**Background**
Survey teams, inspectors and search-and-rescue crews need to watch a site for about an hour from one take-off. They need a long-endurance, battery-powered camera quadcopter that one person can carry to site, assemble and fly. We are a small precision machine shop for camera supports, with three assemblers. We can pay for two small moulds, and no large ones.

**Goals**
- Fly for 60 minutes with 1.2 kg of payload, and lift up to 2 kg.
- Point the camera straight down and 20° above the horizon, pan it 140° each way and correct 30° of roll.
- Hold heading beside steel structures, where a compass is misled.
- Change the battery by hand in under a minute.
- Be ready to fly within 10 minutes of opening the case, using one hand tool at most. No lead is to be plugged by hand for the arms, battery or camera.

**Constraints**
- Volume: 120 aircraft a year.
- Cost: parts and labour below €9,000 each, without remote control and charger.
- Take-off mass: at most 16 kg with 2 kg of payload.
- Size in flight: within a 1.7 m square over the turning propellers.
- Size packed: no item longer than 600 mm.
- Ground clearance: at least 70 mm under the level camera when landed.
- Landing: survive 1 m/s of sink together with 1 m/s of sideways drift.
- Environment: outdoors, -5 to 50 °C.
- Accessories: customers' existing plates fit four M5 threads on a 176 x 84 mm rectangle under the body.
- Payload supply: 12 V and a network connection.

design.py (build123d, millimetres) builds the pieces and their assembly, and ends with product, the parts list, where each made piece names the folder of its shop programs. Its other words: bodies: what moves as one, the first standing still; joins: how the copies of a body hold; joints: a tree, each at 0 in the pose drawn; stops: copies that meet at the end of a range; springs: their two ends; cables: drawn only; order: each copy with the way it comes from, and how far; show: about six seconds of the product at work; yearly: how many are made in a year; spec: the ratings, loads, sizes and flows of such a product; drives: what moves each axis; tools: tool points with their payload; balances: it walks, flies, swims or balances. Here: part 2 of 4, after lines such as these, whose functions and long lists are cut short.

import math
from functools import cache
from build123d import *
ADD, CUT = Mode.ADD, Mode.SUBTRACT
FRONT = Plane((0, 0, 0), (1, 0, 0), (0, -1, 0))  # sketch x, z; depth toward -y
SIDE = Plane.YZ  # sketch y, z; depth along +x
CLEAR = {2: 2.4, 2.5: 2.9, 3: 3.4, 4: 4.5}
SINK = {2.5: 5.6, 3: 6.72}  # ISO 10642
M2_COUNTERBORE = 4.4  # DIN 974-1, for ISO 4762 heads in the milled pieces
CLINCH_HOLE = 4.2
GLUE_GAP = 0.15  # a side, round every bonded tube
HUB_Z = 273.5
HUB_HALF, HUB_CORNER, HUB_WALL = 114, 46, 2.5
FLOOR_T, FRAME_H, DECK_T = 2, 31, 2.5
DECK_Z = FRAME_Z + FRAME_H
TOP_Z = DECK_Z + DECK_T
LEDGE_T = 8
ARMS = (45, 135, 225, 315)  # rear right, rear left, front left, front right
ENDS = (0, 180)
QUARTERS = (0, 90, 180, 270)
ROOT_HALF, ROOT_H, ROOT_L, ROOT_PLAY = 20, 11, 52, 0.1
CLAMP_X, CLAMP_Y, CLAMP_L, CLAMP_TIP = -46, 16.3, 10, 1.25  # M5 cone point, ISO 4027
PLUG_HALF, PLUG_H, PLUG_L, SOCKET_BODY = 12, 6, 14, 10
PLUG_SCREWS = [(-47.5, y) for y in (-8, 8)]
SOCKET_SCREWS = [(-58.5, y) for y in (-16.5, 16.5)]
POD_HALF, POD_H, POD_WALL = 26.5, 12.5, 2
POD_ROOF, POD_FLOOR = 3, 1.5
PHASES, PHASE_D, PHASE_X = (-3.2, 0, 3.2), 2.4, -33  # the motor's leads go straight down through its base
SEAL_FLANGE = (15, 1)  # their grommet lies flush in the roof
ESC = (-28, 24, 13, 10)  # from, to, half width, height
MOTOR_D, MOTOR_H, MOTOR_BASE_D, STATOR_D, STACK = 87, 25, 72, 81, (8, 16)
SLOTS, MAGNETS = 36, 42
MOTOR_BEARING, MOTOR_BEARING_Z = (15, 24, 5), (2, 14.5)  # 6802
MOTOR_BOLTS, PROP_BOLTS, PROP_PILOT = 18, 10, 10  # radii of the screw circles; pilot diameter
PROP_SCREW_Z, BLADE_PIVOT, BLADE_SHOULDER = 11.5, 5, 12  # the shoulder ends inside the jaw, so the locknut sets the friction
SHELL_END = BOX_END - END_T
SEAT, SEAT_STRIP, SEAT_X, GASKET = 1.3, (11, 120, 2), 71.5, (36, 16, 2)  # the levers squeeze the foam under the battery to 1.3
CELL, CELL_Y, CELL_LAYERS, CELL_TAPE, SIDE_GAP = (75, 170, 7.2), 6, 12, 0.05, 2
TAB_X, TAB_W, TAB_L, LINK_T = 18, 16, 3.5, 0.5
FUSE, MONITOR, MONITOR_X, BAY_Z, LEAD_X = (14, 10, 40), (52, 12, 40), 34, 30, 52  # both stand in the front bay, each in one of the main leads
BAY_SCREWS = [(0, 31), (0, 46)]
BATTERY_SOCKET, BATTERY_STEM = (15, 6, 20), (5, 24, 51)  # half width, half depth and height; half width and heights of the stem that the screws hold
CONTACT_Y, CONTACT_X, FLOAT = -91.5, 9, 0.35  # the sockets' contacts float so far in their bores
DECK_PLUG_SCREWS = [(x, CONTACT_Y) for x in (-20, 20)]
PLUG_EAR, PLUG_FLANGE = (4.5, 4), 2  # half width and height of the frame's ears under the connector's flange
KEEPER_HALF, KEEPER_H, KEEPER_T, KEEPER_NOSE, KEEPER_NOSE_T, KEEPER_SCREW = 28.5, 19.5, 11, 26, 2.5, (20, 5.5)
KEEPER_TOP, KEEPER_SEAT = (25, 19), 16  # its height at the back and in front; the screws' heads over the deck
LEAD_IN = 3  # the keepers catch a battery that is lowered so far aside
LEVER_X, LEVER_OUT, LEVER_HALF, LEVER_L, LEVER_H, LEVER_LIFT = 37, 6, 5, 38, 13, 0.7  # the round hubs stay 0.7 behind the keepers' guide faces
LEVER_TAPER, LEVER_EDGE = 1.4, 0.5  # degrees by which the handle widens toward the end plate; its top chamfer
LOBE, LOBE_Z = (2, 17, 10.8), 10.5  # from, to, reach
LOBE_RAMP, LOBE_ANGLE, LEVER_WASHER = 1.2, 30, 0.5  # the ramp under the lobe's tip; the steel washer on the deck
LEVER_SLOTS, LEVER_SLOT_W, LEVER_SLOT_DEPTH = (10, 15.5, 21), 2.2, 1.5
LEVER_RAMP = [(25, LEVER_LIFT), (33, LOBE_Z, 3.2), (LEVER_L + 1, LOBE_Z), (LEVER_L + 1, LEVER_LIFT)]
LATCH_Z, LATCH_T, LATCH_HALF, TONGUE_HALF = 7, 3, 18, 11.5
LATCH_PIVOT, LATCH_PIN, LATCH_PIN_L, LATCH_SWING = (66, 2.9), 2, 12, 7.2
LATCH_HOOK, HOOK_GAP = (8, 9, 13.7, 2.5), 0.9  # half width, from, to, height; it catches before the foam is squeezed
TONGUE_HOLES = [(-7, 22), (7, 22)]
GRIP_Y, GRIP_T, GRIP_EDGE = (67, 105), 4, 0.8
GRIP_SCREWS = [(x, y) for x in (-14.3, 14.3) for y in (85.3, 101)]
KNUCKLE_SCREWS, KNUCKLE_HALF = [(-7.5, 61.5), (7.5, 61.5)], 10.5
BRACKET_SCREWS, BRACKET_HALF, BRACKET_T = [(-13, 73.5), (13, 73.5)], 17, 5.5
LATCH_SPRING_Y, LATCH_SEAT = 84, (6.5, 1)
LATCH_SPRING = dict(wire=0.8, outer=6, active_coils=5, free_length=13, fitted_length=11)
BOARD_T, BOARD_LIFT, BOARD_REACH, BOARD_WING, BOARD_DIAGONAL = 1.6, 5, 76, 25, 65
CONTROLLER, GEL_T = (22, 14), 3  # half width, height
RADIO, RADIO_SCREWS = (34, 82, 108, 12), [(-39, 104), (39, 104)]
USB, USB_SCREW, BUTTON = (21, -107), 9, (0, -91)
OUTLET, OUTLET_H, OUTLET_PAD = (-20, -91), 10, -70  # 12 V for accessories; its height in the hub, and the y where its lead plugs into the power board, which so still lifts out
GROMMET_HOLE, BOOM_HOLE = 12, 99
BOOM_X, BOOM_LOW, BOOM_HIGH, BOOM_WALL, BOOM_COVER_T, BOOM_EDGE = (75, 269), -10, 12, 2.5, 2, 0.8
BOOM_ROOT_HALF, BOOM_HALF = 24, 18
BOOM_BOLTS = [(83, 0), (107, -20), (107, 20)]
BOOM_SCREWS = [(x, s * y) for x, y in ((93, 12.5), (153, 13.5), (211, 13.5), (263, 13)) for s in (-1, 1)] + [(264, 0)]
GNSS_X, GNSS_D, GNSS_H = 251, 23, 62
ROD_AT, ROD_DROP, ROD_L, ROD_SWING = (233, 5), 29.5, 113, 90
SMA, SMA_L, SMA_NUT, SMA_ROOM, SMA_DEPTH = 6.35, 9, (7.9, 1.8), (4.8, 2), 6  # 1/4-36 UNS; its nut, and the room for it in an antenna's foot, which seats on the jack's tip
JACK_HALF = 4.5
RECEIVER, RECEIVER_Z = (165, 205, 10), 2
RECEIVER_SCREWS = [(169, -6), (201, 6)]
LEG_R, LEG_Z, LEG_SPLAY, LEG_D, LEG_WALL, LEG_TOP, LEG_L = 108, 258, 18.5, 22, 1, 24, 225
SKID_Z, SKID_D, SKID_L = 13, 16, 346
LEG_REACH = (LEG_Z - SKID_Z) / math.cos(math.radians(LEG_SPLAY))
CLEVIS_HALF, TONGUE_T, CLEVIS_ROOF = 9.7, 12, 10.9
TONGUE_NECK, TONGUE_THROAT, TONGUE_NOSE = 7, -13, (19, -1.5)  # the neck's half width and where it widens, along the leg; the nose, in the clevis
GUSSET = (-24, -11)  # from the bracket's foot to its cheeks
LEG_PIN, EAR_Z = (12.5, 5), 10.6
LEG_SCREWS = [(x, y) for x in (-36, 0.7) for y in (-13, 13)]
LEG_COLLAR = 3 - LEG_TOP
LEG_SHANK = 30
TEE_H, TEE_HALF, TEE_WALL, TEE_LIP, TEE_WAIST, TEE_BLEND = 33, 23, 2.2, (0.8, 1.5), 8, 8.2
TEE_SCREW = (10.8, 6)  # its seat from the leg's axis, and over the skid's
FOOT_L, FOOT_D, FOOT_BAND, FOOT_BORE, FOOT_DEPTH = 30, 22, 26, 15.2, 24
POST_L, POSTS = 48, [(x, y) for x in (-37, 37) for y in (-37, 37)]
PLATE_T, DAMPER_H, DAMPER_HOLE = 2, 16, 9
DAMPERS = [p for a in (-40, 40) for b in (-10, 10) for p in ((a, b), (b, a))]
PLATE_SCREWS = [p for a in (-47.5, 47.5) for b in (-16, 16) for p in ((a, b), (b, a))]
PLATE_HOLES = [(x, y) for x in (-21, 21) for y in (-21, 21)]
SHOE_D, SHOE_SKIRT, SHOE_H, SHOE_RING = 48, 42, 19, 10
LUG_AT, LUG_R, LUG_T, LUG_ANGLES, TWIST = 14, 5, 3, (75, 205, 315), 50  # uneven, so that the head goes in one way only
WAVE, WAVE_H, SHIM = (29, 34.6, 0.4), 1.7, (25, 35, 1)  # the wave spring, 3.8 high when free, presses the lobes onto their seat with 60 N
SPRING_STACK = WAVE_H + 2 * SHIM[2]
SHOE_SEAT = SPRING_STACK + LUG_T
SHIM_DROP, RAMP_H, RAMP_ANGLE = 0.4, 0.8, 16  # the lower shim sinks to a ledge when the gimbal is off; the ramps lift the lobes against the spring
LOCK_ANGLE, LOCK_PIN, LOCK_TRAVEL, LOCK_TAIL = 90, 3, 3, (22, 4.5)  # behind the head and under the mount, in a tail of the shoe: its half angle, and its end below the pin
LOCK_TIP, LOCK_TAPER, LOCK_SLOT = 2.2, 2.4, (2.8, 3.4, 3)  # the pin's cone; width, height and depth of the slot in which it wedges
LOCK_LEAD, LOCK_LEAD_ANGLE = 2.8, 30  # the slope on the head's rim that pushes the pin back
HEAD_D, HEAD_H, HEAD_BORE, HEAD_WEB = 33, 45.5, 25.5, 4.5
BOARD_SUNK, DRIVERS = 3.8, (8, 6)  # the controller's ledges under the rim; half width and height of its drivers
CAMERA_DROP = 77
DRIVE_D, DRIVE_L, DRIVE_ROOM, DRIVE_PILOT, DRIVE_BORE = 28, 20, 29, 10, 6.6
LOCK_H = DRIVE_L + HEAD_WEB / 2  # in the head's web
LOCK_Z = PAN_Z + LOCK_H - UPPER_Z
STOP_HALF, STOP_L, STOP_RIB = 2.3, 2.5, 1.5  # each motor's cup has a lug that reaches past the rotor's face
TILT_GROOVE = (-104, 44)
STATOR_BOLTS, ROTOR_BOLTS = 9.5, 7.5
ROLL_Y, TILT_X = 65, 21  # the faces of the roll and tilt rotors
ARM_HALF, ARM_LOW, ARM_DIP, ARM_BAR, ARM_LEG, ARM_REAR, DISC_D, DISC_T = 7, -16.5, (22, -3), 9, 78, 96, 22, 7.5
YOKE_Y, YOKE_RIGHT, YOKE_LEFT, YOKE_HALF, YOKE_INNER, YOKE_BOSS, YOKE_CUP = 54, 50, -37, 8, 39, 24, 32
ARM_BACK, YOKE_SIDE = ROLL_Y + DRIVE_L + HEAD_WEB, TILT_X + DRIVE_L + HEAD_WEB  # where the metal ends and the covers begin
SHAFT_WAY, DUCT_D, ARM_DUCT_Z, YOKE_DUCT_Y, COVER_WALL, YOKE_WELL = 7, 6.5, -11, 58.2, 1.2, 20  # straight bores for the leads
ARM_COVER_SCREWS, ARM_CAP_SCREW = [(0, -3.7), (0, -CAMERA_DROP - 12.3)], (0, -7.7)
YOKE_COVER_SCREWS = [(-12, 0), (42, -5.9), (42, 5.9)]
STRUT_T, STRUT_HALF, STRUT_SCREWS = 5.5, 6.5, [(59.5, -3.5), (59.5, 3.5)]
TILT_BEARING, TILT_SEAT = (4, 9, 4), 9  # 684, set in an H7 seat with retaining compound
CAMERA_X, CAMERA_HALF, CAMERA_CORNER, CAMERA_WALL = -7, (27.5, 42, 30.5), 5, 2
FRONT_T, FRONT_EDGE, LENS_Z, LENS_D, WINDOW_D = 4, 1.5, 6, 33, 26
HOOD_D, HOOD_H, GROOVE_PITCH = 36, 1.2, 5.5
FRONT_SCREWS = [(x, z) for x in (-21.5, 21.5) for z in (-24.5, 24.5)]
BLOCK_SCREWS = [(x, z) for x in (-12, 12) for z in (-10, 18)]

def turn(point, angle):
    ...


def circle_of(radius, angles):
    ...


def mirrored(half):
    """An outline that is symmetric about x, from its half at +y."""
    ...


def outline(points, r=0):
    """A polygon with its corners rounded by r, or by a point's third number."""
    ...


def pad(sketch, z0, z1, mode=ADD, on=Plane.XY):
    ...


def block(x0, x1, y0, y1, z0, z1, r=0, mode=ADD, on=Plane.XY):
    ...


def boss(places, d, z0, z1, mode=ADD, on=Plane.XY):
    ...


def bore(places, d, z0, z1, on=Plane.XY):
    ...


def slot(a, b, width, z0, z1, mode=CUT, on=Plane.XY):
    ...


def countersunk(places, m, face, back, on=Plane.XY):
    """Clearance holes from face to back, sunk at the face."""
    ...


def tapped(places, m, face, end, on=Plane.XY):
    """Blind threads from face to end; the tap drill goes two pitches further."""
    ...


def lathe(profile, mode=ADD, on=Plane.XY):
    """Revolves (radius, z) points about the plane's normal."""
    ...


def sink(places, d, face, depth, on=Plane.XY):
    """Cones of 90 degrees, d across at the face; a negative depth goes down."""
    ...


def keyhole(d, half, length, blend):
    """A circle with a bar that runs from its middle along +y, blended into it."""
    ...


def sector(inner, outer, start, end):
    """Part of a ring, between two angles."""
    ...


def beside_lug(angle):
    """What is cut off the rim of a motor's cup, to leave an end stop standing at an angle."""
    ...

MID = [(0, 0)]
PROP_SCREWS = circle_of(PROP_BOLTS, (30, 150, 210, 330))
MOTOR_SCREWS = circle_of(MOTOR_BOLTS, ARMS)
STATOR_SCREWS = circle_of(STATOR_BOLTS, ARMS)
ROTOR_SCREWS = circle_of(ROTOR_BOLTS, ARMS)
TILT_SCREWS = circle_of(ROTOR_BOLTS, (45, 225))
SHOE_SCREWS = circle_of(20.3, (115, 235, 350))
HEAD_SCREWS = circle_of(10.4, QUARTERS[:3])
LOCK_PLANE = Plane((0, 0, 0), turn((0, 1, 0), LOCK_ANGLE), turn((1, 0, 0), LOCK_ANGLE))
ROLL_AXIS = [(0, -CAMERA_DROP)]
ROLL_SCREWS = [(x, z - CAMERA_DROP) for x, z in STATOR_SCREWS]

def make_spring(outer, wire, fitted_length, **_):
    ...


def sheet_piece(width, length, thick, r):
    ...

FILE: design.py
def make_latch_lever():
    face, (half, y0, y1, high) = LATCH_Z + LATCH_T, LATCH_HOOK
    with BuildPart() as lever:
        right = [(TONGUE_HALF, 7, 6), (TONGUE_HALF, 54, 2.2), (LATCH_HALF, 58, 3), (LATCH_HALF, GRIP_Y[1] - 1, 3)]
        pad(outline(right + [(-x, y, r) for x, y, r in reversed(right)]), LATCH_Z, face)
        lip = [(TONGUE_HALF, 7, 6), (TONGUE_HALF, 16, 0), (TONGUE_HALF - 2, 16, 0), (TONGUE_HALF - 2, 9, 4)]
        pad(outline(lip + [(-x, y, r) for x, y, r in reversed(lip)]), face, face + 3)  # finger lip
        for s in (-1, 1):
            pad(outline([(s * 1.5, 25), (s * 9, 30), (s * 9, 53), (s * 1.5, 48)], 1.6), face - 1, face, CUT)
        block(-half, half, y0, y1, LATCH_Z - high, LATCH_Z)
        chamfer(lever.edges().group_by(Axis.Z)[0].sort_by(Axis.Y)[0], 2)  # the hook's lead-in
        countersunk(KNUCKLE_SCREWS, 2.5, face, LATCH_Z)
        bore(GRIP_SCREWS + TONGUE_HOLES, 2, LATCH_Z, face)
        bore([(0, LATCH_SPRING_Y)], LATCH_SEAT[0], LATCH_Z, face)
    return lever.part


def make_latch_grip():
    half = LATCH_HALF + 0.5
    with BuildPart() as grip:
        pad(outline([(half - 5, GRIP_Y[0]), (half, GRIP_Y[0] + 4), (half, GRIP_Y[1]), (-half, GRIP_Y[1]), (-half, GRIP_Y[0] + 4), (5 - half, GRIP_Y[0])], 3), 0, GRIP_T)
        chamfer(grip.edges().group_by(Axis.Z)[-1], GRIP_EDGE)
        for s in (-1, 1):
            for y in (74, 89.5):
                slot((s * 3.8, y), (s * 14, y + 4.5), 4.6, GRIP_T - 2.5, GRIP_T)
        bore(GRIP_SCREWS, CLEAR[2], 0, GRIP_T)
        bore(GRIP_SCREWS, M2_COUNTERBORE, GRIP_T - 2, GRIP_T)
    return grip.part


def make_latch_knuckle():
    with BuildPart() as knuckle:
        block(-KNUCKLE_HALF, KNUCKLE_HALF, 56, 69.5, 0.9, LATCH_Z, 2.2)
        block(-4, 4, 56, 59, 0.2, 0.9)  # heel: stops the latch while the battery is off
        bore(KNUCKLE_SCREWS, 2.5, 0, LATCH_Z)
        bore([LATCH_PIVOT], LATCH_PIN + 0.1, -KNUCKLE_HALF, KNUCKLE_HALF, SIDE)
    return knuckle.part


def make_latch_bracket():
    inner = KNUCKLE_HALF + 0.2
    with BuildPart() as bracket:
        right = [(inner, 70.5, 2.2), (inner, 62.5, 1), (BRACKET_HALF, 62.5, 2), (BRACKET_HALF, 78, 2)]
        pad(outline(right + [(-x, y, r) for x, y, r in reversed(right)]), 0, BRACKET_T)
        countersunk(BRACKET_SCREWS, 2.5, BRACKET_T, 0)
        bore([LATCH_PIVOT], LATCH_PIN, -BRACKET_HALF, BRACKET_HALF, SIDE)
    return bracket.part


def make_latch_spring():
    return make_spring(**LATCH_SPRING)


def make_keeper():
    (back, front), (half, y0, y1, _), face = KEEPER_TOP, LATCH_HOOK, 0.3
    ledge = y1 + HOOK_GAP
    with BuildPart() as keeper:
        pad(outline([(-SEAT, face), (KEEPER_H + 0.5, face), (back, face + LEAD_IN), (back, face + LEAD_IN + 1), (front, KEEPER_T), (-SEAT, KEEPER_T)]), -KEEPER_HALF, KEEPER_HALF, on=SIDE)
        nose = [(KEEPER_NOSE, -SEAT), (KEEPER_NOSE, KEEPER_H - 2 * LEAD_IN), (KEEPER_NOSE - LEAD_IN, KEEPER_H)]  # guides the end plate's notch
        pad(outline(nose + [(-x, y) for x, y in reversed(nose)]), face - KEEPER_NOSE_T, face)
        block(-TONGUE_HALF - 0.5, TONGUE_HALF + 0.5, 6.5, back + 10, LATCH_Z, KEEPER_T, 6, CUT)
        pad(outline([(ledge + 1.8, LATCH_Z), (back, 2.5), (back, LATCH_Z)]), -TONGUE_HALF - 0.5, TONGUE_HALF + 0.5, CUT, SIDE)  # ramp that lifts the hook
        block(-half - 1, half + 1, y0 - 1, ledge, 2, LATCH_Z, mode=CUT)  # the hook's ledge
        screws = [(s * KEEPER_SCREW[0], KEEPER_SCREW[1]) for s in (-1, 1)]
        bore(screws, CLEAR[3], -back, SEAT, FRONT)
        bore(screws, 6.2, -back, SEAT - KEEPER_SEAT, FRONT)
    return keeper.part


def make_battery_lever_right():
    """Shut, it lies along +x, with its lobe at +y in the battery's end plate; the ramp under the lobe draws the battery down."""
    h, (x0, x1, reach), taper = LEVER_HALF, LOBE, math.radians(LEVER_TAPER)
    inner = lambda x, r: (x, h / math.cos(taper) + x * math.tan(taper), r)
    bar = [inner(-h, h), (-h, -h, h), (LEVER_L, -h, 2), inner(LEVER_L, 2)]
    with BuildPart() as lever:
        pad(outline(bar + [inner(x1, 2.2), (x1, reach, 2.5), (x0 + 4, reach, 3), inner(x0, 2.2)]), LOBE_Z, LEVER_H)
        chamfer(lever.edges().group_by(Axis.Z)[-1], LEVER_EDGE)
        pad(outline(bar), LEVER_LIFT, LOBE_Z)
        pad(outline([(reach, LOBE_Z), (reach, LOBE_Z + LOBE_RAMP), (reach - LOBE_RAMP / math.tan(math.radians(LOBE_ANGLE)), LOBE_Z)]), 0, LEVER_L, CUT, SIDE)
        pad(outline(LEVER_RAMP), -LEVER_OUT, LEVER_OUT, CUT, FRONT)
        for x in LEVER_SLOTS:
            slot((x, 3.2), (x + 3.6, 7.6), LEVER_SLOT_W, h - LEVER_SLOT_DEPTH, h, on=FRONT)
        bore(MID, 4.1, 0, LEVER_H)
        bore(MID, 7.5, 10, LEVER_H)
    return lever.part


def make_battery_lever_left():
    with BuildPart() as lever:
        add(make_battery_lever_right())
        mirror(about=Plane.YZ, mode=Mode.REPLACE)
    return lever.part


# ---------------------------------------------------------------- booms and legs

def boom_plan(inset=0):
    root, half = BOOM_ROOT_HALF - inset, BOOM_HALF - inset
    return outline(mirrored([(BOOM_X[0] + inset, root, 9 - inset), (HUB_HALF + 2, root, 10), (146, half, 10), (BOOM_X[1] - inset, half, 5 - inset)]))


def jack_ribs(x, y, z0, z1):
    """Two ribs that keep an antenna jack's square body from turning."""
    for s in (-1, 1):
        block(x - JACK_HALF, x + JACK_HALF, y + s * (JACK_HALF + 0.2), y + s * (JACK_HALF + 2.2), z0, z1)


def make_boom():
    start, waist, lean = HUB_HALF + 0.5, BOOM_LOW + 6, 2

    def ridge(inset, z):
        taper = lean * (z - waist) / (BOOM_HIGH - waist) + 0.6 + inset
        return Plane.XY.offset(z) * outline(mirrored([(start + inset, BOOM_HALF - taper, 1), (BOOM_X[1] - taper, BOOM_HALF - taper, 4.5 - inset)]))
    with BuildPart() as boom:
        loft([ridge(0, waist), ridge(0, BOOM_HIGH)])
        chamfer(boom.edges().group_by(Axis.Z)[-1], BOOM_EDGE)
        pad(boom_plan(), BOOM_LOW, waist)
        pad(outline(mirrored([(BOOM_X[0], BOOM_ROOT_HALF, 9), (HUB_HALF + 2, BOOM_ROOT_HALF, 10), (146, BOOM_HALF - 3), (150, 10)])), waist, 0)
        loft([ridge(2, waist - 1), ridge(2, BOOM_HIGH - BOOM_WALL)], mode=CUT)
        pad(boom_plan(BOOM_WALL + 0.5), BOOM_LOW, waist - 1, CUT)
        pad(outline(mirrored([(BOOM_X[0] + 3, BOOM_ROOT_HALF - 3, 6), (HUB_HALF, BOOM_ROOT_HALF - 3, 6), (140, 13)])), waist - 1, -2, CUT)
        for x in range(120, 230, 31):
            block(x, x + 24, -9, 9, BOOM_HIGH - 0.8, BOOM_HIGH, 3, CUT)
        boss(BOOM_BOLTS, 7.6, BOOM_LOW, -1)
        boss(BOOM_SCREWS[:2], 7, BOOM_LOW, -1)
        boss(BOOM_SCREWS[2:], 7, BOOM_LOW, waist)
        boss(RECEIVER_SCREWS, 7, RECEIVER_Z + BOARD_T, BOOM_HIGH - 1.5)
        jack_ribs(GNSS_X, 0, BOOM_HIGH - BOOM_WALL - 4, BOOM_HIGH - BOOM_WALL)
        bore(BOOM_BOLTS, CLEAR[3], BOOM_LOW, 0)
        bore(BOOM_SCREWS, 3.5, BOOM_LOW, BOOM_LOW + 5)
        bore(RECEIVER_SCREWS, 3.5, RECEIVER_Z, RECEIVER_Z + BOARD_T + 5.5)
        bore([(BOOM_HOLE, 0)], 16, -3, 0)
        bore([(GNSS_X, 0)], 6.6, 0, BOOM_HIGH)
    return boom.part


def make_boom_cover():
    with BuildPart() as cover:
        pad(boom_plan(), 0, BOOM_COVER_T)
        chamfer(cover.edges().group_by(Axis.Z)[0], BOOM_EDGE)
        jack_ribs(*ROD_AT, BOOM_COVER_T, BOOM_COVER_T + 4)
        block(BOOM_BOLTS[0][0] + 5, BOOM_SCREWS[-1][0] - 5, -0.6, 0.6, 0, 0.5, mode=CUT)  # centre seam
        bore(BOOM_BOLTS, 3.6, 0, BOOM_COVER_T)
        bore(BOOM_SCREWS, 3.2, 0, BOOM_COVER_T)
        bore([ROD_AT], 6.6, 0, BOOM_COVER_T)
    return cover.part


def make_leg_bracket():
    top, ear, rib, (heel, cheek) = HUB_Z - LEG_Z, 17, 8.5, GUSSET
    inner, outer, waist = LEG_SCREWS[0][0], LEG_SCREWS[-1][0], [(-16, rib), (-13, CLEVIS_HALF)]
    with BuildPart() as bracket:
        pad(outline([(-43, CLEVIS_ROOF), (-43, CLEVIS_ROOF - 3), (heel, CLEVIS_ROOF - 3, 5.2), (cheek, 0, 5.2), (cheek, -6, 2), (10, -6, 4), (19.5, 0, 3), (19.5, CLEVIS_ROOF)]), -CLEVIS_HALF, CLEVIS_HALF, on=FRONT)
        pad(outline(mirrored([(-43, rib, 2), *waist, (20.5, CLEVIS_HALF, 0)]), 3.2), -7, CLEVIS_ROOF, Mode.INTERSECT)
        pad(outline(mirrored([(-49, rib, 2), (inner - 4, rib), (inner - 4, ear), (inner + 4, ear), (inner + 4, rib), *waist, (outer - 4, CLEVIS_HALF), (outer - 4, ear), (outer + 4, ear), (outer + 4, CLEVIS_HALF), (20.5, CLEVIS_HALF, 1)]), 3.2), EAR_Z, top)
        block(cheek - 3.5, 26, -TONGUE_T / 2 - 0.05, TONGUE_T / 2 + 0.05, -7, CLEVIS_ROOF, 3.2, CUT)
        bore(LEG_SCREWS, CLEAR[3], 0, top)
        bore(MID, 4.1, -ear, ear, FRONT)
        bore([LEG_PIN], 5.1, -CLEVIS_HALF, CLEVIS_HALF, FRONT)
    return bracket.part


def make_leg_plug():
    """Its z runs up the leg. The tongue slides inward along the clevis' roof and hooks over the bolt; these two take the landing, and the ring pin keeps it in."""
    collar, neck, blend, flat, shank = LEG_COLLAR, TONGUE_NECK, 2.2, CLEVIS_ROOF, LEG_D / 2 - LEG_WALL - GLUE_GAP
    with BuildPart() as plug:
        lathe([(7, -LEG_TOP - LEG_SHANK), (shank, -LEG_TOP - LEG_SHANK), (shank, -LEG_TOP), (LEG_D / 2, -LEG_TOP), (LEG_D / 2, collar), (0, collar), (0, -LEG_TOP - 2), (7, -LEG_TOP - 2)])
        chamfer(plug.edges().group_by(Axis.Z)[0].sort_by(SortBy.RADIUS)[-1], 0.5)
        roof = lambda x: (x, (flat - x * math.sin(math.radians(LEG_SPLAY))) / math.cos(math.radians(LEG_SPLAY)))
        foot = [(neck + blend, collar - 1), (neck + blend, collar), (neck, collar, blend)]
        nose = [turn((*TONGUE_NOSE, 3), -LEG_SPLAY), turn((TONGUE_NOSE[0], flat, 1), -LEG_SPLAY)]
        pad(outline([*foot, (neck, TONGUE_THROAT, 6), *nose, (*roof(-neck), 1), *[(-x, *rest) for x, *rest in reversed(foot)]]), -TONGUE_T / 2, TONGUE_T / 2, on=FRONT)
        slot(*[turn((x, 0), -LEG_SPLAY) for x in (0.3, -20)], 4.2, -TONGUE_T, TONGUE_T, on=FRONT)
        slot(*[turn((LEG_PIN[0], LEG_PIN[1] + z), -LEG_SPLAY) for z in (-0.6, 0.6)], 5.1, -TONGUE_T, TONGUE_T, on=FRONT)  # the pin takes no upright load
    return plug.part


def tee_plan():
    """The leg's socket, blended into the sides of the skid's sleeve."""
    r, sleeve = LEG_D / 2 + TEE_WALL, SKID_D / 2 + TEE_WALL
    with BuildSketch(mode=Mode.PRIVATE) as sketch:
        Circle(r)
        Rectangle(2 * sleeve, 2 * TEE_HALF)
        fillet([v for v in sketch.vertices() if 0.001 < abs(v.Y) < r], TEE_BLEND)
    return sketch.sketch


def make_skid_tee():
    """The skid lies along y, the leg stands on z; both are bonded in, and a screw closes the glue port."""
    r, sleeve, (lip, lip_h), (seat, port) = LEG_D / 2 + TEE_WALL, SKID_D / 2 + TEE_WALL, TEE_LIP, TEE_SCREW
    with BuildSketch() as flank:
        Circle(sleeve)
        with Locations((0, TEE_WAIST)):
            Rectangle(2 * r, sleeve - TEE_WAIST, align=(Align.CENTER, Align.MIN))
        foot = turn((sleeve, 0), math.degrees(math.atan2(TEE_WAIST, r) - math.acos(sleeve / math.hypot(r, TEE_WAIST))))
        add(outline([foot, (r, TEE_WAIST), (-r, TEE_WAIST), (-foot[0], foot[1])]))
    with BuildPart() as tee:
        pad(flank.sketch, -r, r, on=FRONT)  # square shoulders where socket and sleeve meet
        pad(tee_plan(), -sleeve, sleeve, Mode.INTERSECT)
        boss(MID, 2 * sleeve, -TEE_HALF, TEE_HALF, on=FRONT)
        boss(MID, 2 * r, sleeve, TEE_H)
        boss(MID, 2 * (r + lip), TEE_H - lip_h, TEE_H)
        bore(MID, LEG_D + 2 * GLUE_GAP, LEG_REACH - LEG_TOP - LEG_L, TEE_H)
        sink(MID, LEG_D + 2 * GLUE_GAP + 1.2, TEE_H, -0.6)
        bore(MID, SKID_D + 2 * GLUE_GAP, -TEE_HALF, TEE_HALF, FRONT)
        bore([(0, port)], 6, seat, r, SIDE)
        bore([(0, port)], 2.5, 3, seat, SIDE)
    return tee.part


def make_skid_end():
    r, band = FOOT_D / 2, FOOT_BAND / 2
    with BuildPart() as end:  # stretched 5% over the tube that it grips
        lathe([(FOOT_BORE / 2, 0), (r - 0.5, 0, 1), (r, 8), (band - 0.2, 9.5, 1), (band, 15), (band - 0.2, 20.5, 1), (r, 22), (r - 0.5, FOOT_L, 2.5), (0, FOOT_L), (0, FOOT_DEPTH), (FOOT_BORE / 2, FOOT_DEPTH)])
    return end.part


# ---------------------------------------------------------------- damper mount and gimbal

def make_lower_damper_plate():
    with BuildPart() as plate:
        block(-49, 49, -49, 49, 0, PLATE_T, 26)
        bore(MID, SHOE_D + 4, 0, PLATE_T)
        bore(DAMPERS, DAMPER_HOLE, 0, PLATE_T)
        bore(POSTS + PLATE_HOLES, CLEAR[3], 0, PLATE_T)
    return plate.part


def make_upper_damper_plate():
    with BuildPart() as plate:
        pad(outline([turn(p, a) for a in QUARTERS for p in ((43, -28), (52, -19), (52, 19), (43, 28), (28, 28))], 5), 0, PLATE_T)
        bore(MID, 21, 0, PLATE_T)
        bore(DAMPERS, DAMPER_HOLE, 0, PLATE_T)
        bore(SHOE_SCREWS, CLEAR[2.5], 0, PLATE_T)
        bore(PLATE_SCREWS, CLEAR[2], 0, PLATE_T)
    return plate.part


def lobed(r, lobe_r, angles, blend, sweep_angle=0):
    """A circle with three lobes, which may be drawn out along it."""
    with BuildSketch(mode=Mode.PRIVATE) as sketch:
        Circle(r)
        for a in angles:
            if sweep_angle:
                SlotArc(Edge.make_three_point_arc(*[(*p, 0) for p in circle_of(LUG_AT, (a, a + sweep_angle / 2, a + sweep_angle))]), 2 * lobe_r)
            else:
                with Locations(turn((LUG_AT, 0), a)):
                    Circle(lobe_r)
        fillet([v for v in sketch.vertices() if abs(math.hypot(v.X, v.Y) - r) < 0.001 and abs(v.Y) > 0.001], blend)
    return sketch.sketch


def ramp_ends(entry):
    """Where the middle of a lobe lies at the foot and at the head of its ramp."""
    foot, head = circle_of(LUG_AT + 0.15, (entry, entry + RAMP_ANGLE))
    return Vector(*foot, -SHOE_SEAT - RAMP_H), Vector(*head, -SHOE_SEAT)

def make_gimbal_shoe():
    """Hangs below z = 0. The head's lobes go up through three gaps and turn up ramps onto the seat, against the wave spring; a sprung pin in the tail then drops into its side."""
    entries, room, (tail, below) = [a - TWIST for a in LUG_ANGLES], HEAD_D / 2 + 0.05, LOCK_TAIL
    with BuildPart() as shoe:
        lathe([(0, 0), (SHOE_D / 2, 0), (SHOE_D / 2, -SHOE_RING), (SHOE_SKIRT / 2, -SHOE_RING - 3), (SHOE_SKIRT / 2, -SHOE_H), (0, -SHOE_H)])
        pad(lobed(room + 0.1, LUG_R + 0.3, entries, 2, TWIST), -SHOE_SEAT, 0, CUT)
        pad(lobed(room, LUG_R + 0.2, entries, 3), -SHOE_H, -SHOE_SEAT, CUT)
        bore(MID, SHIM[1] + 0.2, -SPRING_STACK - SHIM_DROP, 0)
        for foot, head in map(ramp_ends, entries):
            run = head - foot
            extrude(Pos(foot) * Face(Wire.make_circle(LUG_R)), amount=run.length, dir=run, mode=CUT)
            pad(outline([(0, 0), (math.hypot(run.X, run.Y), RAMP_H), (0, RAMP_H)]), -LUG_R, LUG_R, CUT, Plane(foot, (run.X, run.Y, 0), (run.Y, -run.X, 0)))
        pad(sector(room, SHOE_SKIRT / 2, LOCK_ANGLE - tail, LOCK_ANGLE + tail), LOCK_Z - below, -SHOE_H)
        tapped(SHOE_SCREWS, 2.5, 0, -7)
        bore([(0, LOCK_Z)], 6, 0, SHOE_D, LOCK_PLANE)
    return shoe.part


def make_gimbal_head():
    r, web, ledge, (wide, high, deep) = HEAD_D / 2, DRIVE_L + HEAD_WEB, HEAD_H - BOARD_SUNK, LOCK_SLOT
    slope = [(r - LOCK_LEAD, HEAD_H), (r, HEAD_H), (r, HEAD_H - LOCK_LEAD / math.tan(math.radians(LOCK_LEAD_ANGLE)))]
    with BuildPart() as head:
        lathe([(DRIVE_ROOM / 2, -STOP_L), (r, -STOP_L), (r, HEAD_H), (HEAD_BORE / 2, HEAD_H), (HEAD_BORE / 2, ledge), (DRIVE_PILOT / 2 + 0.05, ledge), (DRIVE_PILOT / 2 + 0.05, DRIVE_L), (DRIVE_ROOM / 2, DRIVE_L)])
        pad(lobed(r, LUG_R, LUG_ANGLES, 2.1), HEAD_H - LUG_T, HEAD_H)
        bore(MID, HEAD_BORE, ledge, HEAD_H)
        room = DRIVERS[0] + 0.2  # for the controller's drivers and the motor's screws
        block(-room, room, -room, room, web, ledge, 3.2, CUT)
        bore(circle_of(STATOR_BOLTS - 0.75, ARMS), 7, web, ledge)
        bore(STATOR_SCREWS, CLEAR[2.5], DRIVE_L, web)
        tapped(HEAD_SCREWS, 2, ledge, ledge - 5.5)
        slot((0, LOCK_H - (high - wide) / 2), (0, LOCK_H + (high - wide) / 2), wide, r - deep, r, on=LOCK_PLANE)
        pad(outline(slope), -r, r, CUT, FRONT.rotated((0, 0, LOCK_ANGLE + TWIST)))
        pad(beside_lug(270), -STOP_L, 0, CUT)
    return head.part


def pan_leg():
    return Pos(*ROLL_AXIS[0]) * keyhole(HEAD_D, ARM_HALF, CAMERA_DROP, 4.2)


def make_pan_arm():
    """From the pan rotor's face at its origin, back and down to the cup of the roll motor. The leads pass a straight bore, and lie open on its back."""
    seat, (dip_y, dip_z) = ROLL_Y + DRIVE_L, ARM_DIP
    with BuildPart() as arm:
        pad(outline([(ARM_BAR, ARM_LOW), (ARM_LEG, ARM_LOW, 5.2), (ARM_LEG, -CAMERA_DROP), (ARM_BACK, -CAMERA_DROP), (ARM_BACK, 0), (dip_y, 0), (dip_y, dip_z), (0, dip_z), (0, -DISC_T), (ARM_BAR, -DISC_T)]), -ARM_HALF, ARM_HALF, on=SIDE)
        boss(MID, DISC_D, -DISC_T, 0)
        block(-STOP_RIB, STOP_RIB, 0, dip_y, dip_z, -0.5)  # meets the head's lug
        pad(pan_leg(), -ARM_BACK, -ARM_LEG, on=FRONT)
        boss(ROLL_AXIS, HEAD_D, -ARM_BACK, STOP_L - ROLL_Y, on=FRONT)
        pad(Pos(*ROLL_AXIS[0]) * beside_lug(90), -ROLL_Y - 1, STOP_L - ROLL_Y, CUT, FRONT)  # the lug meets the yoke's bar
        bore(ROLL_AXIS, DRIVE_ROOM, -seat, STOP_L - ROLL_Y, FRONT)
        bore(ROLL_AXIS, DRIVE_PILOT + 0.1, -ARM_BACK, -seat, FRONT)
        slot(ROLL_AXIS[0], (0, 6 - CAMERA_DROP), DUCT_D, -ARM_BACK, -seat, on=FRONT)
        bore(ROLL_SCREWS, CLEAR[2.5], -ARM_BACK, -seat, FRONT)
        bore(MID, DRIVE_PILOT + 0.1, -1.5, 0)
        bore(MID, SHAFT_WAY, -DISC_T, 0)
        bore(ROTOR_SCREWS, CLEAR[2.5], -DISC_T, 0)
        bore(ROTOR_SCREWS, 5, ARM_LOW, -HEAD_WEB)
        bore([(0, ARM_DUCT_Z)], DUCT_D, -ARM_BACK, 0, FRONT)
        slot((0, ARM_DUCT_Z), (0, ARM_DUCT_Z - 6), SHAFT_WAY, -ARM_BACK, 1 - seat, on=FRONT)  # room for the leads' bend
        bore([ARM_CAP_SCREW], 2, -DISC_T, 0)
        bore(ARM_COVER_SCREWS[1:], 2, -ARM_BACK, -seat, FRONT)
        tapped(ARM_COVER_SCREWS[:1], 2, -ARM_BACK, 5 - ARM_BACK, FRONT)
    return arm.part


def make_pan_arm_cap():
    """Hides the leads' bend under the pan rotor."""
    end, inside = ARM_BAR - 0.2, ARM_HALF - COVER_WALL
    with BuildPart() as cap:
        pad(outline([(-ARM_HALF, end), (-ARM_HALF, -DISC_D / 2, ARM_HALF - 0.2), (ARM_HALF, -DISC_D / 2, ARM_HALF - 0.2), (ARM_HALF, end)]), ARM_LOW, -DISC_T)
        block(-inside, inside, -4.5, ARM_BAR + 2, ARM_LOW + COVER_WALL, 0, 1.5, CUT)
        bore([ARM_CAP_SCREW], CLEAR[2], ARM_LOW, 0)
        bore([ARM_CAP_SCREW], 4.2, ARM_LOW, ARM_LOW + 2.2)
    return cap.part


def make_pan_arm_cover():
    """Closes the leads' way down the arm's back, and the roll motor's screws."""
    roof = ARM_REAR - COVER_WALL
    with BuildPart() as cover:
        pad(pan_leg(), -ARM_REAR, -ARM_BACK, on=FRONT)
        fillet(cover.edges().group_by(Axis.Y)[-1].sort_by(Axis.Z)[-1], 4)
        bore(ROLL_AXIS, HEAD_D - 4, -roof, -ARM_BACK, FRONT)
        block(1.5 - ARM_HALF, ARM_HALF - 1.5, -CAMERA_DROP, ARM_DUCT_Z + DUCT_D / 2 + 0.5, -roof, -ARM_BACK, 2, CUT, FRONT)
        boss(ARM_COVER_SCREWS[1:], 6.2, -ARM_REAR, -ARM_BACK, on=FRONT)
        bore(ARM_COVER_SCREWS, CLEAR[2], -ARM_REAR, -ARM_BACK, FRONT)
        bore(ARM_COVER_SCREWS, 4.2, -ARM_REAR, 2.2 - ARM_REAR, FRONT)
    return cover.part


def yoke_plan(left, right):
    """The bar and the side arm from above, between two places along x."""
    whole = outline([(YOKE_LEFT, YOKE_Y), (YOKE_INNER, YOKE_Y, 5.2), (YOKE_INNER, 0), (YOKE_RIGHT, 0), (YOKE_RIGHT, ROLL_Y, 13), (YOKE_LEFT, ROLL_Y)])
    return whole & outline([(left, -1), (right, -1), (right, ROLL_Y + 1), (left, ROLL_Y + 1)])


def yoke_side():
    return Rot(0, 0, -90) * keyhole(YOKE_CUP, YOKE_HALF, YOKE_CUP, 4.2)


def make_yoke():
    """About the crossing of the roll and tilt axes: a bar behind the camera, and the cup of the tilt motor. The leads pass a straight bore, and lie open on its side."""
    seat = TILT_X + DRIVE_L
    with BuildPart() as yoke:
        pad(yoke_plan(YOKE_LEFT, YOKE_SIDE), -YOKE_HALF, YOKE_HALF)
        boss(MID, YOKE_BOSS, -ROLL_Y, -YOKE_Y, on=FRONT)
        pad(yoke_side(), YOKE_INNER, YOKE_SIDE, on=SIDE)
        boss(MID, YOKE_CUP, TILT_X - STOP_L, YOKE_SIDE, on=SIDE)
        pad(beside_lug(0), TILT_X - STOP_L, TILT_X + 1, CUT, SIDE)  # the lug runs in the camera's groove
        bore(MID, DRIVE_ROOM, TILT_X - STOP_L, seat, SIDE)
        bore(MID, DRIVE_PILOT + 0.1, seat, YOKE_SIDE, SIDE)
        bore(STATOR_SCREWS, CLEAR[2.5], seat, YOKE_SIDE, SIDE)
        bore(MID, DRIVE_PILOT + 0.1, -ROLL_Y, 1.5 - ROLL_Y, FRONT)
        bore(MID, SHAFT_WAY, -ROLL_Y, -YOKE_Y, FRONT)
        bore(MID, YOKE_WELL, HEAD_WEB - ROLL_Y, -YOKE_Y, FRONT)
        bore(ROTOR_SCREWS, CLEAR[2.5], -ROLL_Y, -YOKE_Y, FRONT)
        bore([(YOKE_DUCT_Y, 0)], DUCT_D, 0, YOKE_SIDE, SIDE)
        slot((YOKE_DUCT_Y, 0), (YOKE_DUCT_Y - 6, 0), SHAFT_WAY, seat, YOKE_SIDE, on=SIDE)  # room for the leads' bend
        tapped(STRUT_SCREWS, 2, YOKE_LEFT, YOKE_LEFT + 5.5, SIDE)
        bore(YOKE_COVER_SCREWS, 2, YOKE_INNER - 1, YOKE_SIDE, SIDE)
    return yoke.part


def make_yoke_cover():
    """Closes the leads' way along the yoke's side, and the tilt motor's screws."""
    roof, head, (front, *pair) = YOKE_RIGHT - COVER_WALL, YOKE_RIGHT - 2.2, YOKE_COVER_SCREWS
    with BuildPart() as cover:
        pad(yoke_plan(YOKE_SIDE, YOKE_RIGHT), -YOKE_HALF, YOKE_HALF)
        pad(yoke_side(), YOKE_SIDE, YOKE_RIGHT, on=SIDE)
        bore(MID, YOKE_CUP - 4, YOKE_SIDE, roof, SIDE)
        pad(outline([(YOKE_INNER - 4, 0), (roof, 0), (roof, ROLL_Y - COVER_WALL, 13 - COVER_WALL), (YOKE_INNER - 4, ROLL_Y - COVER_WALL)]), -3, 3, CUT)
        boss([front], 6.2, YOKE_SIDE, YOKE_RIGHT, on=SIDE)
        block(1 - YOKE_CUP / 2, front[0], -3.1, 3.1, YOKE_SIDE, YOKE_RIGHT, on=SIDE)
        bore(YOKE_COVER_SCREWS, CLEAR[2], YOKE_SIDE, YOKE_RIGHT, SIDE)
        bore([front], 4.2, head, YOKE_RIGHT, SIDE)
        for y, z in pair:
            slot((y, z), (y, 2 * z), 4.2, head, YOKE_RIGHT, on=SIDE)
    return cover.part


def make_yoke_strut():
    """Lies flat, with x along the camera and z toward it."""
    with BuildPart() as strut:
        pad(outline(mirrored([(-10, STRUT_HALF + 0.5, 4), (ROLL_Y, STRUT_HALF + 0.5, 2)])), 0, STRUT_T)
        bore(MID, TILT_SEAT, STRUT_T - TILT_BEARING[2], STRUT_T)
        bore(MID, 6.5, STRUT_T - TILT_BEARING[2] - 0.5, STRUT_T)  # clears the inner ring
        block(10, 52, -4.5, 4.5, 2, STRUT_T, 3.2, CUT)
        bore(STRUT_SCREWS, CLEAR[2], 0, STRUT_T)
        bore(STRUT_SCREWS, M2_COUNTERBORE, 0, 2.2)
    return strut.part


def camera_section(inset=0):
    x, z, c = CAMERA_HALF[0] - inset, CAMERA_HALF[2] - inset, CAMERA_CORNER - 0.6 * inset
    return outline(mirrored([(x, z - c), (x - c, z), (c - x, z), (-x, z - c)]), 2)


def make_camera_body():
    """About its own middle, open toward -y."""
    x, y, z = CAMERA_HALF
    mouth, right, left = y - FRONT_T, TILT_X - CAMERA_X, YOKE_LEFT - CAMERA_X + 0.5
    with BuildPart() as body:
        pad(camera_section(), -y, mouth, on=FRONT)
        chamfer(body.edges().group_by(Axis.Y)[-1], 1.5)
        pad(camera_section(CAMERA_WALL), CAMERA_WALL + 1 - y, mouth, CUT, FRONT)
        for px, pz in FRONT_SCREWS:
            block(px - math.copysign(3.2, px), math.copysign(x - 1.9, px), pz - math.copysign(3.2, pz), math.copysign(z - 1.9, pz), mouth - 9, mouth, 2, on=FRONT)
        bore(FRONT_SCREWS, 3, mouth - 6, mouth, FRONT)
        boss(MID, 24, right - 4.5, right, on=SIDE)
        boss(MID, YOKE_CUP + 6, right - 4.5, x, on=SIDE)
        pad(sector(DRIVE_ROOM / 2 - 0.5, YOKE_CUP / 2 + 0.5, *TILT_GROOVE), right - STOP_L - 0.5, x, CUT, SIDE)  # its ends stop the tilt
        for i in range(-3, 4):
            block(i * GROOVE_PITCH - 0.8, i * GROOVE_PITCH + 0.8, 4 - mouth, y - 4, z - 0.6, z, mode=CUT)
        bore(MID, DRIVE_PILOT + 0.3, 0, right, SIDE)
        bore(TILT_SCREWS, CLEAR[2.5], 0, right, SIDE)
        boss(MID, 9, left + 1, 5 - x, on=SIDE)
        bore(MID, TILT_BEARING[0] + 0.1, left, 0, SIDE)
        bore(TILT_SCREWS, 4, left, 0, SIDE)  # for the driver, behind the strut
        bore(BLOCK_SCREWS, CLEAR[2.5], -y, 0, FRONT)
    return body.part


def make_camera_front():
    with BuildPart() as front:
        pad(camera_section(), 0, FRONT_T)
        chamfer(front.edges().group_by(Axis.Z)[-1], FRONT_EDGE)
        for a in QUARTERS:  # the petals of the lens hood
            pad(Pos(0, LENS_Z) * sector(LENS_D / 2, HOOD_D / 2, a - 32, a + 32), FRONT_T, FRONT_T + HOOD_H)
        bore([(0, LENS_Z)], WINDOW_D, 0, FRONT_T)
        bore([(0, LENS_Z)], LENS_D, 1.5, FRONT_T)
        bore(FRONT_SCREWS, CLEAR[2], 0, FRONT_T)
        bore(FRONT_SCREWS, M2_COUNTERBORE, FRONT_T - 2, FRONT_T)
    return front.part


# ---------------------------------------------------------------- bought parts

def screw(m, length, head, top, key):
    """head: (radius, z) points from the shank outward and up to the top."""
    with BuildPart() as part:
        lathe([(0, -length), (0.38 * m, -length), (m / 2, 0.12 * m - length), *head, (0, top)])
        with BuildSketch(Plane.XY.offset(top)):
            RegularPolygon(key / 2, 6, major_radius=False)
        extrude(amount=-0.4 * m, mode=CUT)
    return part.part


@cache
def cap_screw(m, length):
    r, key = {2: (1.9, 1.5), 2.5: (2.25, 2), 3: (2.75, 2.5), 4: (3.5, 3)}[m]
    return screw(m, length, [(m / 2, 0), (r, 0), (r, 0.9 * m), (r - 0.08 * m, m)], m, key)


@cache
def button_screw(m, length):
    r, high, key = {2.5: (2.35, 1.4, 1.5), 3: (2.85, 1.65, 2), 4: (3.8, 2.2, 2.5)}[m]
    return screw(m, length, [(m / 2, 0), (r, 0), (r, 0.15 * high), (0.85 * r, 0.55 * high), (0.45 * r, high)], high, key)


@cache
def sunk_screw(m, length):
    return screw(m, length, [(m / 2, (m - SINK[m]) / 2), (SINK[m] / 2, 0)], 0, {2.5: 1.5, 3: 2}[m])


def make_clamp_screw():
    with BuildPart() as part:  # its top is at z = 0
        lathe([(0, -CLAMP_L), (CLAMP_TIP / 2, -CLAMP_L), (2.5, 2.5 - CLAMP_TIP / 2 - CLAMP_L), (2.5, -0.4), (2.1, 0), (0, 0)])
        with BuildSketch():
            RegularPolygon(1.25, 6, major_radius=False)
        extrude(amount=-3, mode=CUT)
    return part.part


def make_lock_plunger():
    """Index plunger along z, measured from the shoe's axis; its spring lies behind the pin's collar."""
    r, seat = LOCK_PIN / 2 + 0.03, SHOE_SKIRT / 2
    with BuildPart() as body:
        boss(MID, 6, HEAD_D / 2 + 0.5, seat)
        with BuildSketch(Plane.XY.offset(seat)):
            RegularPolygon(4, 6, major_radius=False)
        extrude(amount=3)
        boss(MID, 7, seat, seat + 12)
        bore(MID, 2 * r, 0, seat + 12)
        bore(MID, 4.6, seat + 1.6, seat + 4 + LOCK_TRAVEL)
    return body.part


def make_lock_pin():
    """Its cone rests on the edges of the head's slot, with 0.4 of its travel in hand for wear."""
    r, seat, wide = LOCK_PIN / 2, SHOE_SKIRT / 2, LOCK_SLOT[0]
    tip = math.sqrt(HEAD_D ** 2 - wide ** 2) / 2 - LOCK_TAPER * (wide - LOCK_TIP) / (LOCK_PIN - LOCK_TIP)
    return turned((0, tip), (LOCK_TIP / 2, tip, 0.5), (r, tip + LOCK_TAPER), (r, seat + 2), (2.2, seat + 2), (2.2, seat + 4), (r, seat + 4), (r, seat + 12.6), (3, seat + 12.6), (3, seat + 19), (4, seat + 20), (4, seat + 22, 0.8), (0, seat + 22))


def make_wave_spring():
    (inner, outer, thick), angles = WAVE, range(0, 360, 10)
    rise = (WAVE_H - thick) / 2
    edges = [Edge.make_spline([(*turn((d / 2, 0), a), rise + rise * math.cos(math.radians(3 * a))) for a in angles], periodic=True) for d in (inner, outer)]
    with BuildPart() as spring:
        extrude(Face.make_surface_from_curves(*edges), amount=thick, dir=(0, 0, 1))
    return spring.part


def make_pod_seal():
    (flange, sunk), r, under = SEAL_FLANGE, GROMMET_HOLE / 2, POD_H - POD_ROOF
    with BuildPart() as seal:
        lathe([(0, POD_H), (flange / 2, POD_H), (flange / 2, POD_H - sunk), (r, POD_H - sunk), (r, under), (r + 1, under), (r, under - 1.5), (0, under - 1.5)])
        bore([(0, y) for y in PHASES], PHASE_D, 0, POD_H)
    return seal.part


@cache
def ring(inner, outer, z0, z1):
    with BuildPart() as part:
        boss(MID, outer, z0, z1)
        if inner:
            bore(MID, inner, z0, z1)
    return part.part


@cache
def turned(*profile):
    with BuildPart() as part:
        lathe(list(profile))
    return part.part


@cache
def nut(m, flats, high, collar=0):
    with BuildPart() as part:
        with BuildSketch():
            RegularPolygon(flats / 2, 6, major_radius=False)
        extrude(amount=high)
        if collar:
            boss(MID, flats - 0.4, high, high + collar)
        bore(MID, m, 0, high + collar)
    return part.part


def dowel(d, length):
    return turned((0, 0), (0.4 * d, 0), (d / 2, 0.1 * d), (d / 2, length - 0.1 * d), (0.4 * d, length), (0, length))


def make_spring_pin():
    r = LATCH_PIN / 2
    with BuildPart() as pin:
        lathe([(r - 0.4, 0), (r - 0.2, 0), (r, 0.4), (r, LATCH_PIN_L - 0.4), (r - 0.2, LATCH_PIN_L), (r - 0.4, LATCH_PIN_L)])
        block(0, r, -0.1, 0.1, 0, LATCH_PIN_L, mode=CUT)
    return pin.part


def inner_ring(d, outer, width):
    return ring(d, d + 0.32 * (outer - d), 0, width)


def outer_ring(d, outer, width):
    inner, shield = d / 2 + 0.16 * (outer - d) + 0.05, outer / 2 - 0.12 * (outer - d)
    return turned((inner, 0.3), (shield, 0.3), (shield, 0), (outer / 2, 0), (outer / 2, width), (shield, width), (shield, width - 0.3), (inner, width - 0.3))


def make_clinch_nut():
    return turned((1.5, -0.9), (CLINCH_HOLE / 2, -0.9), (CLINCH_HOLE / 2, 0), (3.15, 0), (3.15, 1.5), (1.5, 1.5))


def make_rivet_nut():
    """As set, with its neck folded to a collar behind the plate."""
    return turned((2.8, -0.6), (3.95, -0.6), (3.95, 0), (3.5, 0), (3.5, FLOOR_T), (4.7, FLOOR_T), (4.7, FLOOR_T + 1.2), (3.45, FLOOR_T + 1.2), (3.45, 9.5), (2.5, 9.5), (2.5, 4), (2.8, 4))


def make_grommet():
    r = GROMMET_HOLE / 2
    return turned((4, -1.5, 0.6), (r + 1.5, -1.5, 0.8), (r + 1.5, 0), (r, 0), (r, FLOOR_T), (r + 1.5, FLOOR_T), (r + 1.5, FLOOR_T + 1.5, 0.8), (4, FLOOR_T + 1.5, 0.6))


def make_damper():
    r, h, t = DAMPER_HOLE / 2, DAMPER_H, PLATE_T
    return turned((2, -t - 1.5), (6, -t - 1.5, 0.7), (6, -t), (r, -t), (r, 0), (6.5, 0), (6.5, 1.5), (5, 2.5), (9.2, h / 2, 5.5), (5, h - 2.5), (6.5, h - 1.5), (6.5, h), (r, h), (r, h + t), (6, h + t), (6, h + t + 1.5, 0.7), (2, h + t + 1.5),
                  (2.5, h - 3), (6.5, h / 2, 4), (2.5, 3))


def shoulder_screw(m, d, length, thread, neck, head, key):
    """Its shoulder stands on z = 0; neck and head: (diameter, length)."""
    top = length + head[1]
    with BuildPart() as part:
        lathe([(0, -thread), (0.4 * m, -thread), (m / 2, 0.1 * m - thread), (m / 2, -neck[1]), (neck[0] / 2, -neck[1]), (neck[0] / 2, 0), (d / 2, 0), (d / 2, length), (head[0] / 2, length), (head[0] / 2, top - 0.3), (head[0] / 2 - 0.3, top), (0, top)])
        with BuildSketch(Plane.XY.offset(top)):
            RegularPolygon(key / 2, 6, major_radius=False)
        extrude(amount=-1.5, mode=CUT)
    return part.part


def make_lever_screw():
    return shoulder_screw(3, 4, 10, 7, (2.2, 1.5), (7, 3), 2)


def make_blade_bolt():
    return shoulder_screw(4, BLADE_PIVOT, BLADE_SHOULDER, 8, (3, 2), (9, 2.2), 2.5)


PIN_EYE, PIN_RING = 7.3, 10.25


def make_ring_pin():
    with BuildPart() as pin:
        lathe([(0, -26), (1.75, -26), (2.5, -25.25), (2.5, 0), (4, 0), (4, 2), (2.5, 2), (2.5, 10, 0.8), (0, 10)])
        for s in (-1, 1):
            block(s * 1.5, s * 5, -5, 5, 2, 11, mode=CUT)
        bore([(0, PIN_EYE)], 2.4, -5, 5, SIDE)
        with Locations((0, -1.95, -21)):
            Sphere(1)
    return pin.part


def make_pin_ring():
    with BuildPart() as part:
        Torus(PIN_RING, 0.75)
    return part.part


def make_motor_base():
    d, outer, width = MOTOR_BEARING
    with BuildPart() as base:
        boss(MID, MOTOR_BASE_D, 0, 3.5)
        boss(MID, 56, 0, STACK[1])
        bore(MID, 52, 3.5, STACK[1])
        boss(MID, 30, 0, MOTOR_BEARING_Z[1] + width)
        boss(MOTOR_SCREWS, 8, 0, 7)
        bore(MOTOR_SCREWS, 4, 0, 7)
        bore(circle_of(20.5, QUARTERS), 9, 0, 4)
        block(-MOTOR_D / 2, PHASE_X + PHASE_D, PHASES[0] - PHASE_D, PHASES[-1] + PHASE_D, 0, 3.5, 2, CUT)  # the leads' way out
        bore(MID, outer - 2, 0, MOTOR_H)
        bore(MID, outer, 0, MOTOR_BEARING_Z[0] + width)
        bore(MID, outer, MOTOR_BEARING_Z[1], MOTOR_H)
    return base.part


def make_motor_core():
    r = STATOR_D / 2
    with BuildPart() as core:
        tooth = [(30.5, -1.2), (r - 1.2, -1.2), (r - 1, -2.8), (r - 0.1, -2.8), (r - 0.1, 2.8), (r - 1, 2.8), (r - 1.2, 1.2), (30.5, 1.2)]
        pad(outline([turn(p, 360 * i / SLOTS) for i in range(SLOTS) for p in tooth]), *STACK)
        bore(MID, 56, *STACK)
    return core.part


def make_motor_windings():
    with BuildPart() as windings:
        coil = [(31.5, -2.5), (39, -3.1), (39, 3.1), (31.5, 2.5)]
        pad(outline([turn(p, 360 * i / SLOTS) for i in range(SLOTS) for p in coil]), STACK[0] - 2.5, STACK[1] + 2.5)
        bore(MID, 62, 0, MOTOR_H)
        add(make_motor_core(), mode=CUT)
    return windings.part


def make_motor_magnets():
    with BuildPart() as magnets:
        boss(MID, MOTOR_D - 2, STACK[0] - 1, STACK[1] + 1)
        magnet = [(42.2, -2.5), (40.8, -2.5), (40.8, 2.5), (42.2, 2.5)]
        pad(outline([turn(p, 360 * i / MAGNETS) for i in range(MAGNETS) for p in magnet]), 0, MOTOR_H, CUT)
    return magnets.part


def make_motor_bell():
    r, shaft = MOTOR_D / 2, MOTOR_BEARING[0] / 2
    with BuildPart() as bell:
        lathe([(r - 1, 4), (r, 4), (r, MOTOR_H - 2.2), (r - 1.2, MOTOR_H - 1), (20, MOTOR_H - 0.5), (18, MOTOR_H), (shaft, MOTOR_H), (shaft, 19.5), (8.4, 19.5), (8.4, 20), (16, 20), (18, 22.5), (r - 1, 22)])
        bore(PROP_SCREWS, 3, 19.8, MOTOR_H)
    return bell.part


def make_motor_shaft():
    r = MOTOR_BEARING[0] / 2  # with the cap that holds the lower bearing, and the propeller's pilot
    return turned((0, 0.6), (8.8, 0.6), (8.8, 2), (r, 2), (r, MOTOR_H), (PROP_PILOT / 2, MOTOR_H), (PROP_PILOT / 2, MOTOR_H + 2), (PROP_PILOT / 2 - 0.5, MOTOR_H + 2.5), (0, MOTOR_H + 2.5), (0, MOTOR_H - 1), (5.5, MOTOR_H - 1), (5.5, 3), (0, 3))


def make_speed_controller():
    with BuildPart() as esc:
        block(ESC[0], ESC[1], -ESC[2], ESC[2], 0, ESC[3] - 3, 2)
        block(ESC[0] + 16, ESC[1] - 2, 2 - ESC[2], ESC[2] - 2, 0, ESC[3], 2)
    return esc.part


PLUG_PINS, PLUG_THREAD = [(-7, -2.3), (7, -2.3)], 4  # the screws' holes end 2.5 above the contacts
SIGNAL_PINS = [(y, 2.5) for y in (-3, -1, 1, 3)]


def make_arm_plug():
    with BuildPart() as plug:
        block(-ROOT_L, PLUG_L - ROOT_L, -PLUG_HALF, PLUG_HALF, -PLUG_H, PLUG_H, 1)
        boss(PLUG_PINS, 3.5, -ROOT_L - 7, -ROOT_L, on=SIDE)
        boss(SIGNAL_PINS, 1, -ROOT_L - 5, -ROOT_L, on=SIDE)
        bore(PLUG_SCREWS, 2.5, PLUG_H - PLUG_THREAD, PLUG_H)
    return plug.part


def make_arm_socket():
    face = -ROOT_L - ROOT_PLAY
    with BuildPart() as socket:
        block(face - SOCKET_BODY, face, -PLUG_HALF, PLUG_HALF, -PLUG_H, PLUG_H, 1)
        block(face - SOCKET_BODY, face - 3.2, -19.5, 19.5, -PLUG_H, 3 - PLUG_H, 2)
        bore(PLUG_PINS, 3.5 + 2 * FLOAT, face - 8, face, SIDE)
        sink(PLUG_PINS, 5.8, face, -1, SIDE)
        bore(SIGNAL_PINS, 1 + 2 * FLOAT, face - 6, face, SIDE)
        bore(SOCKET_SCREWS, CLEAR[2.5], -PLUG_H, 0)
    return socket.part


CONTACTS = [(s * CONTACT_X, CONTACT_Y) for s in (-1, 1)]
SENSE_PINS = [(x, CONTACT_Y) for x in (-2, 2)]
EARS_Z = DECK_Z - LEDGE_T + PLUG_EAR[1]


def make_deck_connector():
    with BuildPart() as plug:  # z = 0 on the deck
        block(-15, 15, CONTACT_Y - 6, CONTACT_Y + 6, -14, 0, 1)
        block(-24, 24, CONTACT_Y - 5, CONTACT_Y + 5, EARS_Z - TOP_Z, EARS_Z + PLUG_FLANGE - TOP_Z, 2)
        boss(CONTACTS, 6, 0, 11)
        boss(SENSE_PINS, 1.5, 0, 8)
        bore(DECK_PLUG_SCREWS, CLEAR[3], -14, 0)
    return plug.part


def make_battery_connector():
    (half, depth, high), (stem, z0, z1) = BATTERY_SOCKET, BATTERY_STEM
    with BuildPart() as socket:
        block(-half, half, CONTACT_Y - depth, CONTACT_Y + depth, 0, high, 1)
        block(-stem, stem, CONTACT_Y - depth, CONTACT_Y - 1, high, z1)
        block(-stem, stem, -SHELL_END, CONTACT_Y - 1, z0, z1)
        for pins, d, deep, lead_in in ((CONTACTS, 6, 12, 0.8), (SENSE_PINS, 1.5, 9, 0.4)):
            bore(pins, d + 2 * FLOAT, 0, deep)
            sink(pins, d + 2 * (FLOAT + lead_in), 0, lead_in)
        bore(BAY_SCREWS, 3, SHELL_END - 6.5, SHELL_END, FRONT)
    return socket.part


def make_battery_monitor():
    return sheet_piece(*MONITOR, 2)


def make_cell():
    width, length, thick = CELL
    with BuildPart() as cell:
        block(-width / 2, width / 2, 0, thick, -length / 2, length / 2, 1.5, on=FRONT)
        for x in (-TAB_X, TAB_X):  # tabs, folded flat for the links
            block(x - TAB_W / 2, x + TAB_W / 2, -length / 2 - TAB_L, -length / 2, thick / 2 - 0.2, thick / 2 + 0.2)
            block(x - TAB_W / 2, x + TAB_W / 2, -length / 2 - TAB_L, 0.4 - length / 2 - TAB_L, 1.5, thick - 1.5)
    return cell.part


def make_flight_controller():
    half, high = CONTROLLER
    with BuildPart() as unit:
        block(-half, half, -half, half, 0, high - 3, 4)
        block(-15, 15, -15, 15, 0, high, 3)  # the damped sensor block
    return unit.part


def make_radio():
    half, y0, y1, high = RADIO
    with BuildPart() as radio:
        block(-half, half, y0, y1, 0, high, 2)
        block(-43, 43, y1 - 8, y1, 0, 5, 2)
        for x in range(-30, 31, 6):
            block(x - 1, x + 1, y0, y1, high - 2, high, mode=CUT)
        bore(RADIO_SCREWS, 2.5, 0, 5)
    return radio.part


def make_usb_socket():
    with BuildPart() as socket:
        block(-12, 12, -3.5, 3.5, 0, 9, 1.5)
        slot((-2.9, 0), (2.9, 0), 3.3, -FLOOR_T, 0, ADD)
        slot((-2.9, 0), (2.9, 0), 2.56, -FLOOR_T, 4.2)
        block(-3.3, 3.3, -0.35, 0.35, -0.5, 4.2)
        bore(circle_of(USB_SCREW, ENDS), 2.5, 0, 6)
    return socket.part


def make_arming_button():
    return turned((0, -1.8), (2.5, -1.8, 0.5), (2.5, -1), (4.3, -1), (4.3, 0), (3.5, 0), (3.5, 9), (2.8, 9), (2.8, 11), (0, 11))


def make_accessory_outlet():
    """Stands on the bottom plate; its neck goes down through it, and takes the nut and the plug's locking ring."""
    return turned((0, -7), (1.05, -7), (1.05, 2), (2.8, 2), (2.8, -8), (4, -8), (4, 0), (6, 0), (6, OUTLET_H), (0, OUTLET_H))


def make_receiver():
    x0, x1, half = RECEIVER
    with BuildPart() as board:
        block(x0, x1, -half, half, 0, BOARD_T, 1.5)
        block(x0 + 9, x1 - 9, -8.5, 8.5, -3, 0)
        block(x0, x0 + 5, -1, 8, -4, 0)
        block(x1 - 5, x1, -7, -1, -4, 0)
        bore(RECEIVER_SCREWS, 2.7, 0, BOARD_T)
    return board.part


def make_bulkhead():
    with BuildPart() as jack:  # right-angle SMA jack; its flange bears at z = 0
        block(-JACK_HALF, JACK_HALF, -JACK_HALF, JACK_HALF, -8, 0, 1.5)
        boss(MID, SMA, 0, SMA_L)
        boss([(0, -5)], 3.5, -8, 0, on=SIDE)
    return jack.part


def make_satellite_antenna():
    r = GNSS_D / 2
    return turned((SMA / 2, SMA_ROOM[1]), SMA_ROOM, (SMA_ROOM[0], 0), (r + 0.7, 0), (r + 0.7, 18), (r + 1, 18), (r + 1, 20), (r, 20), (r - 0.3, GNSS_H, 1.5), (0, GNSS_H), (0, SMA_DEPTH), (SMA / 2, SMA_DEPTH))


def make_antenna_base():
    with BuildPart() as base:  # the swivel's axis is y through the origin
        lathe([(0, -5), (5, -5, 1.5), (5, 12), (6.5, 14), (6.5, ROD_DROP), *[(r, ROD_DROP - z) for r, z in ((SMA_ROOM[0], 0), SMA_ROOM, (SMA / 2, SMA_ROOM[1]), (SMA / 2, SMA_DEPTH), (0, SMA_DEPTH))]])
        boss(MID, 9, 0, 5.5, on=FRONT)
        boss(MID, 4, -6, 13, on=FRONT)  # the swivel's pin, its head standing proud
    return base.part
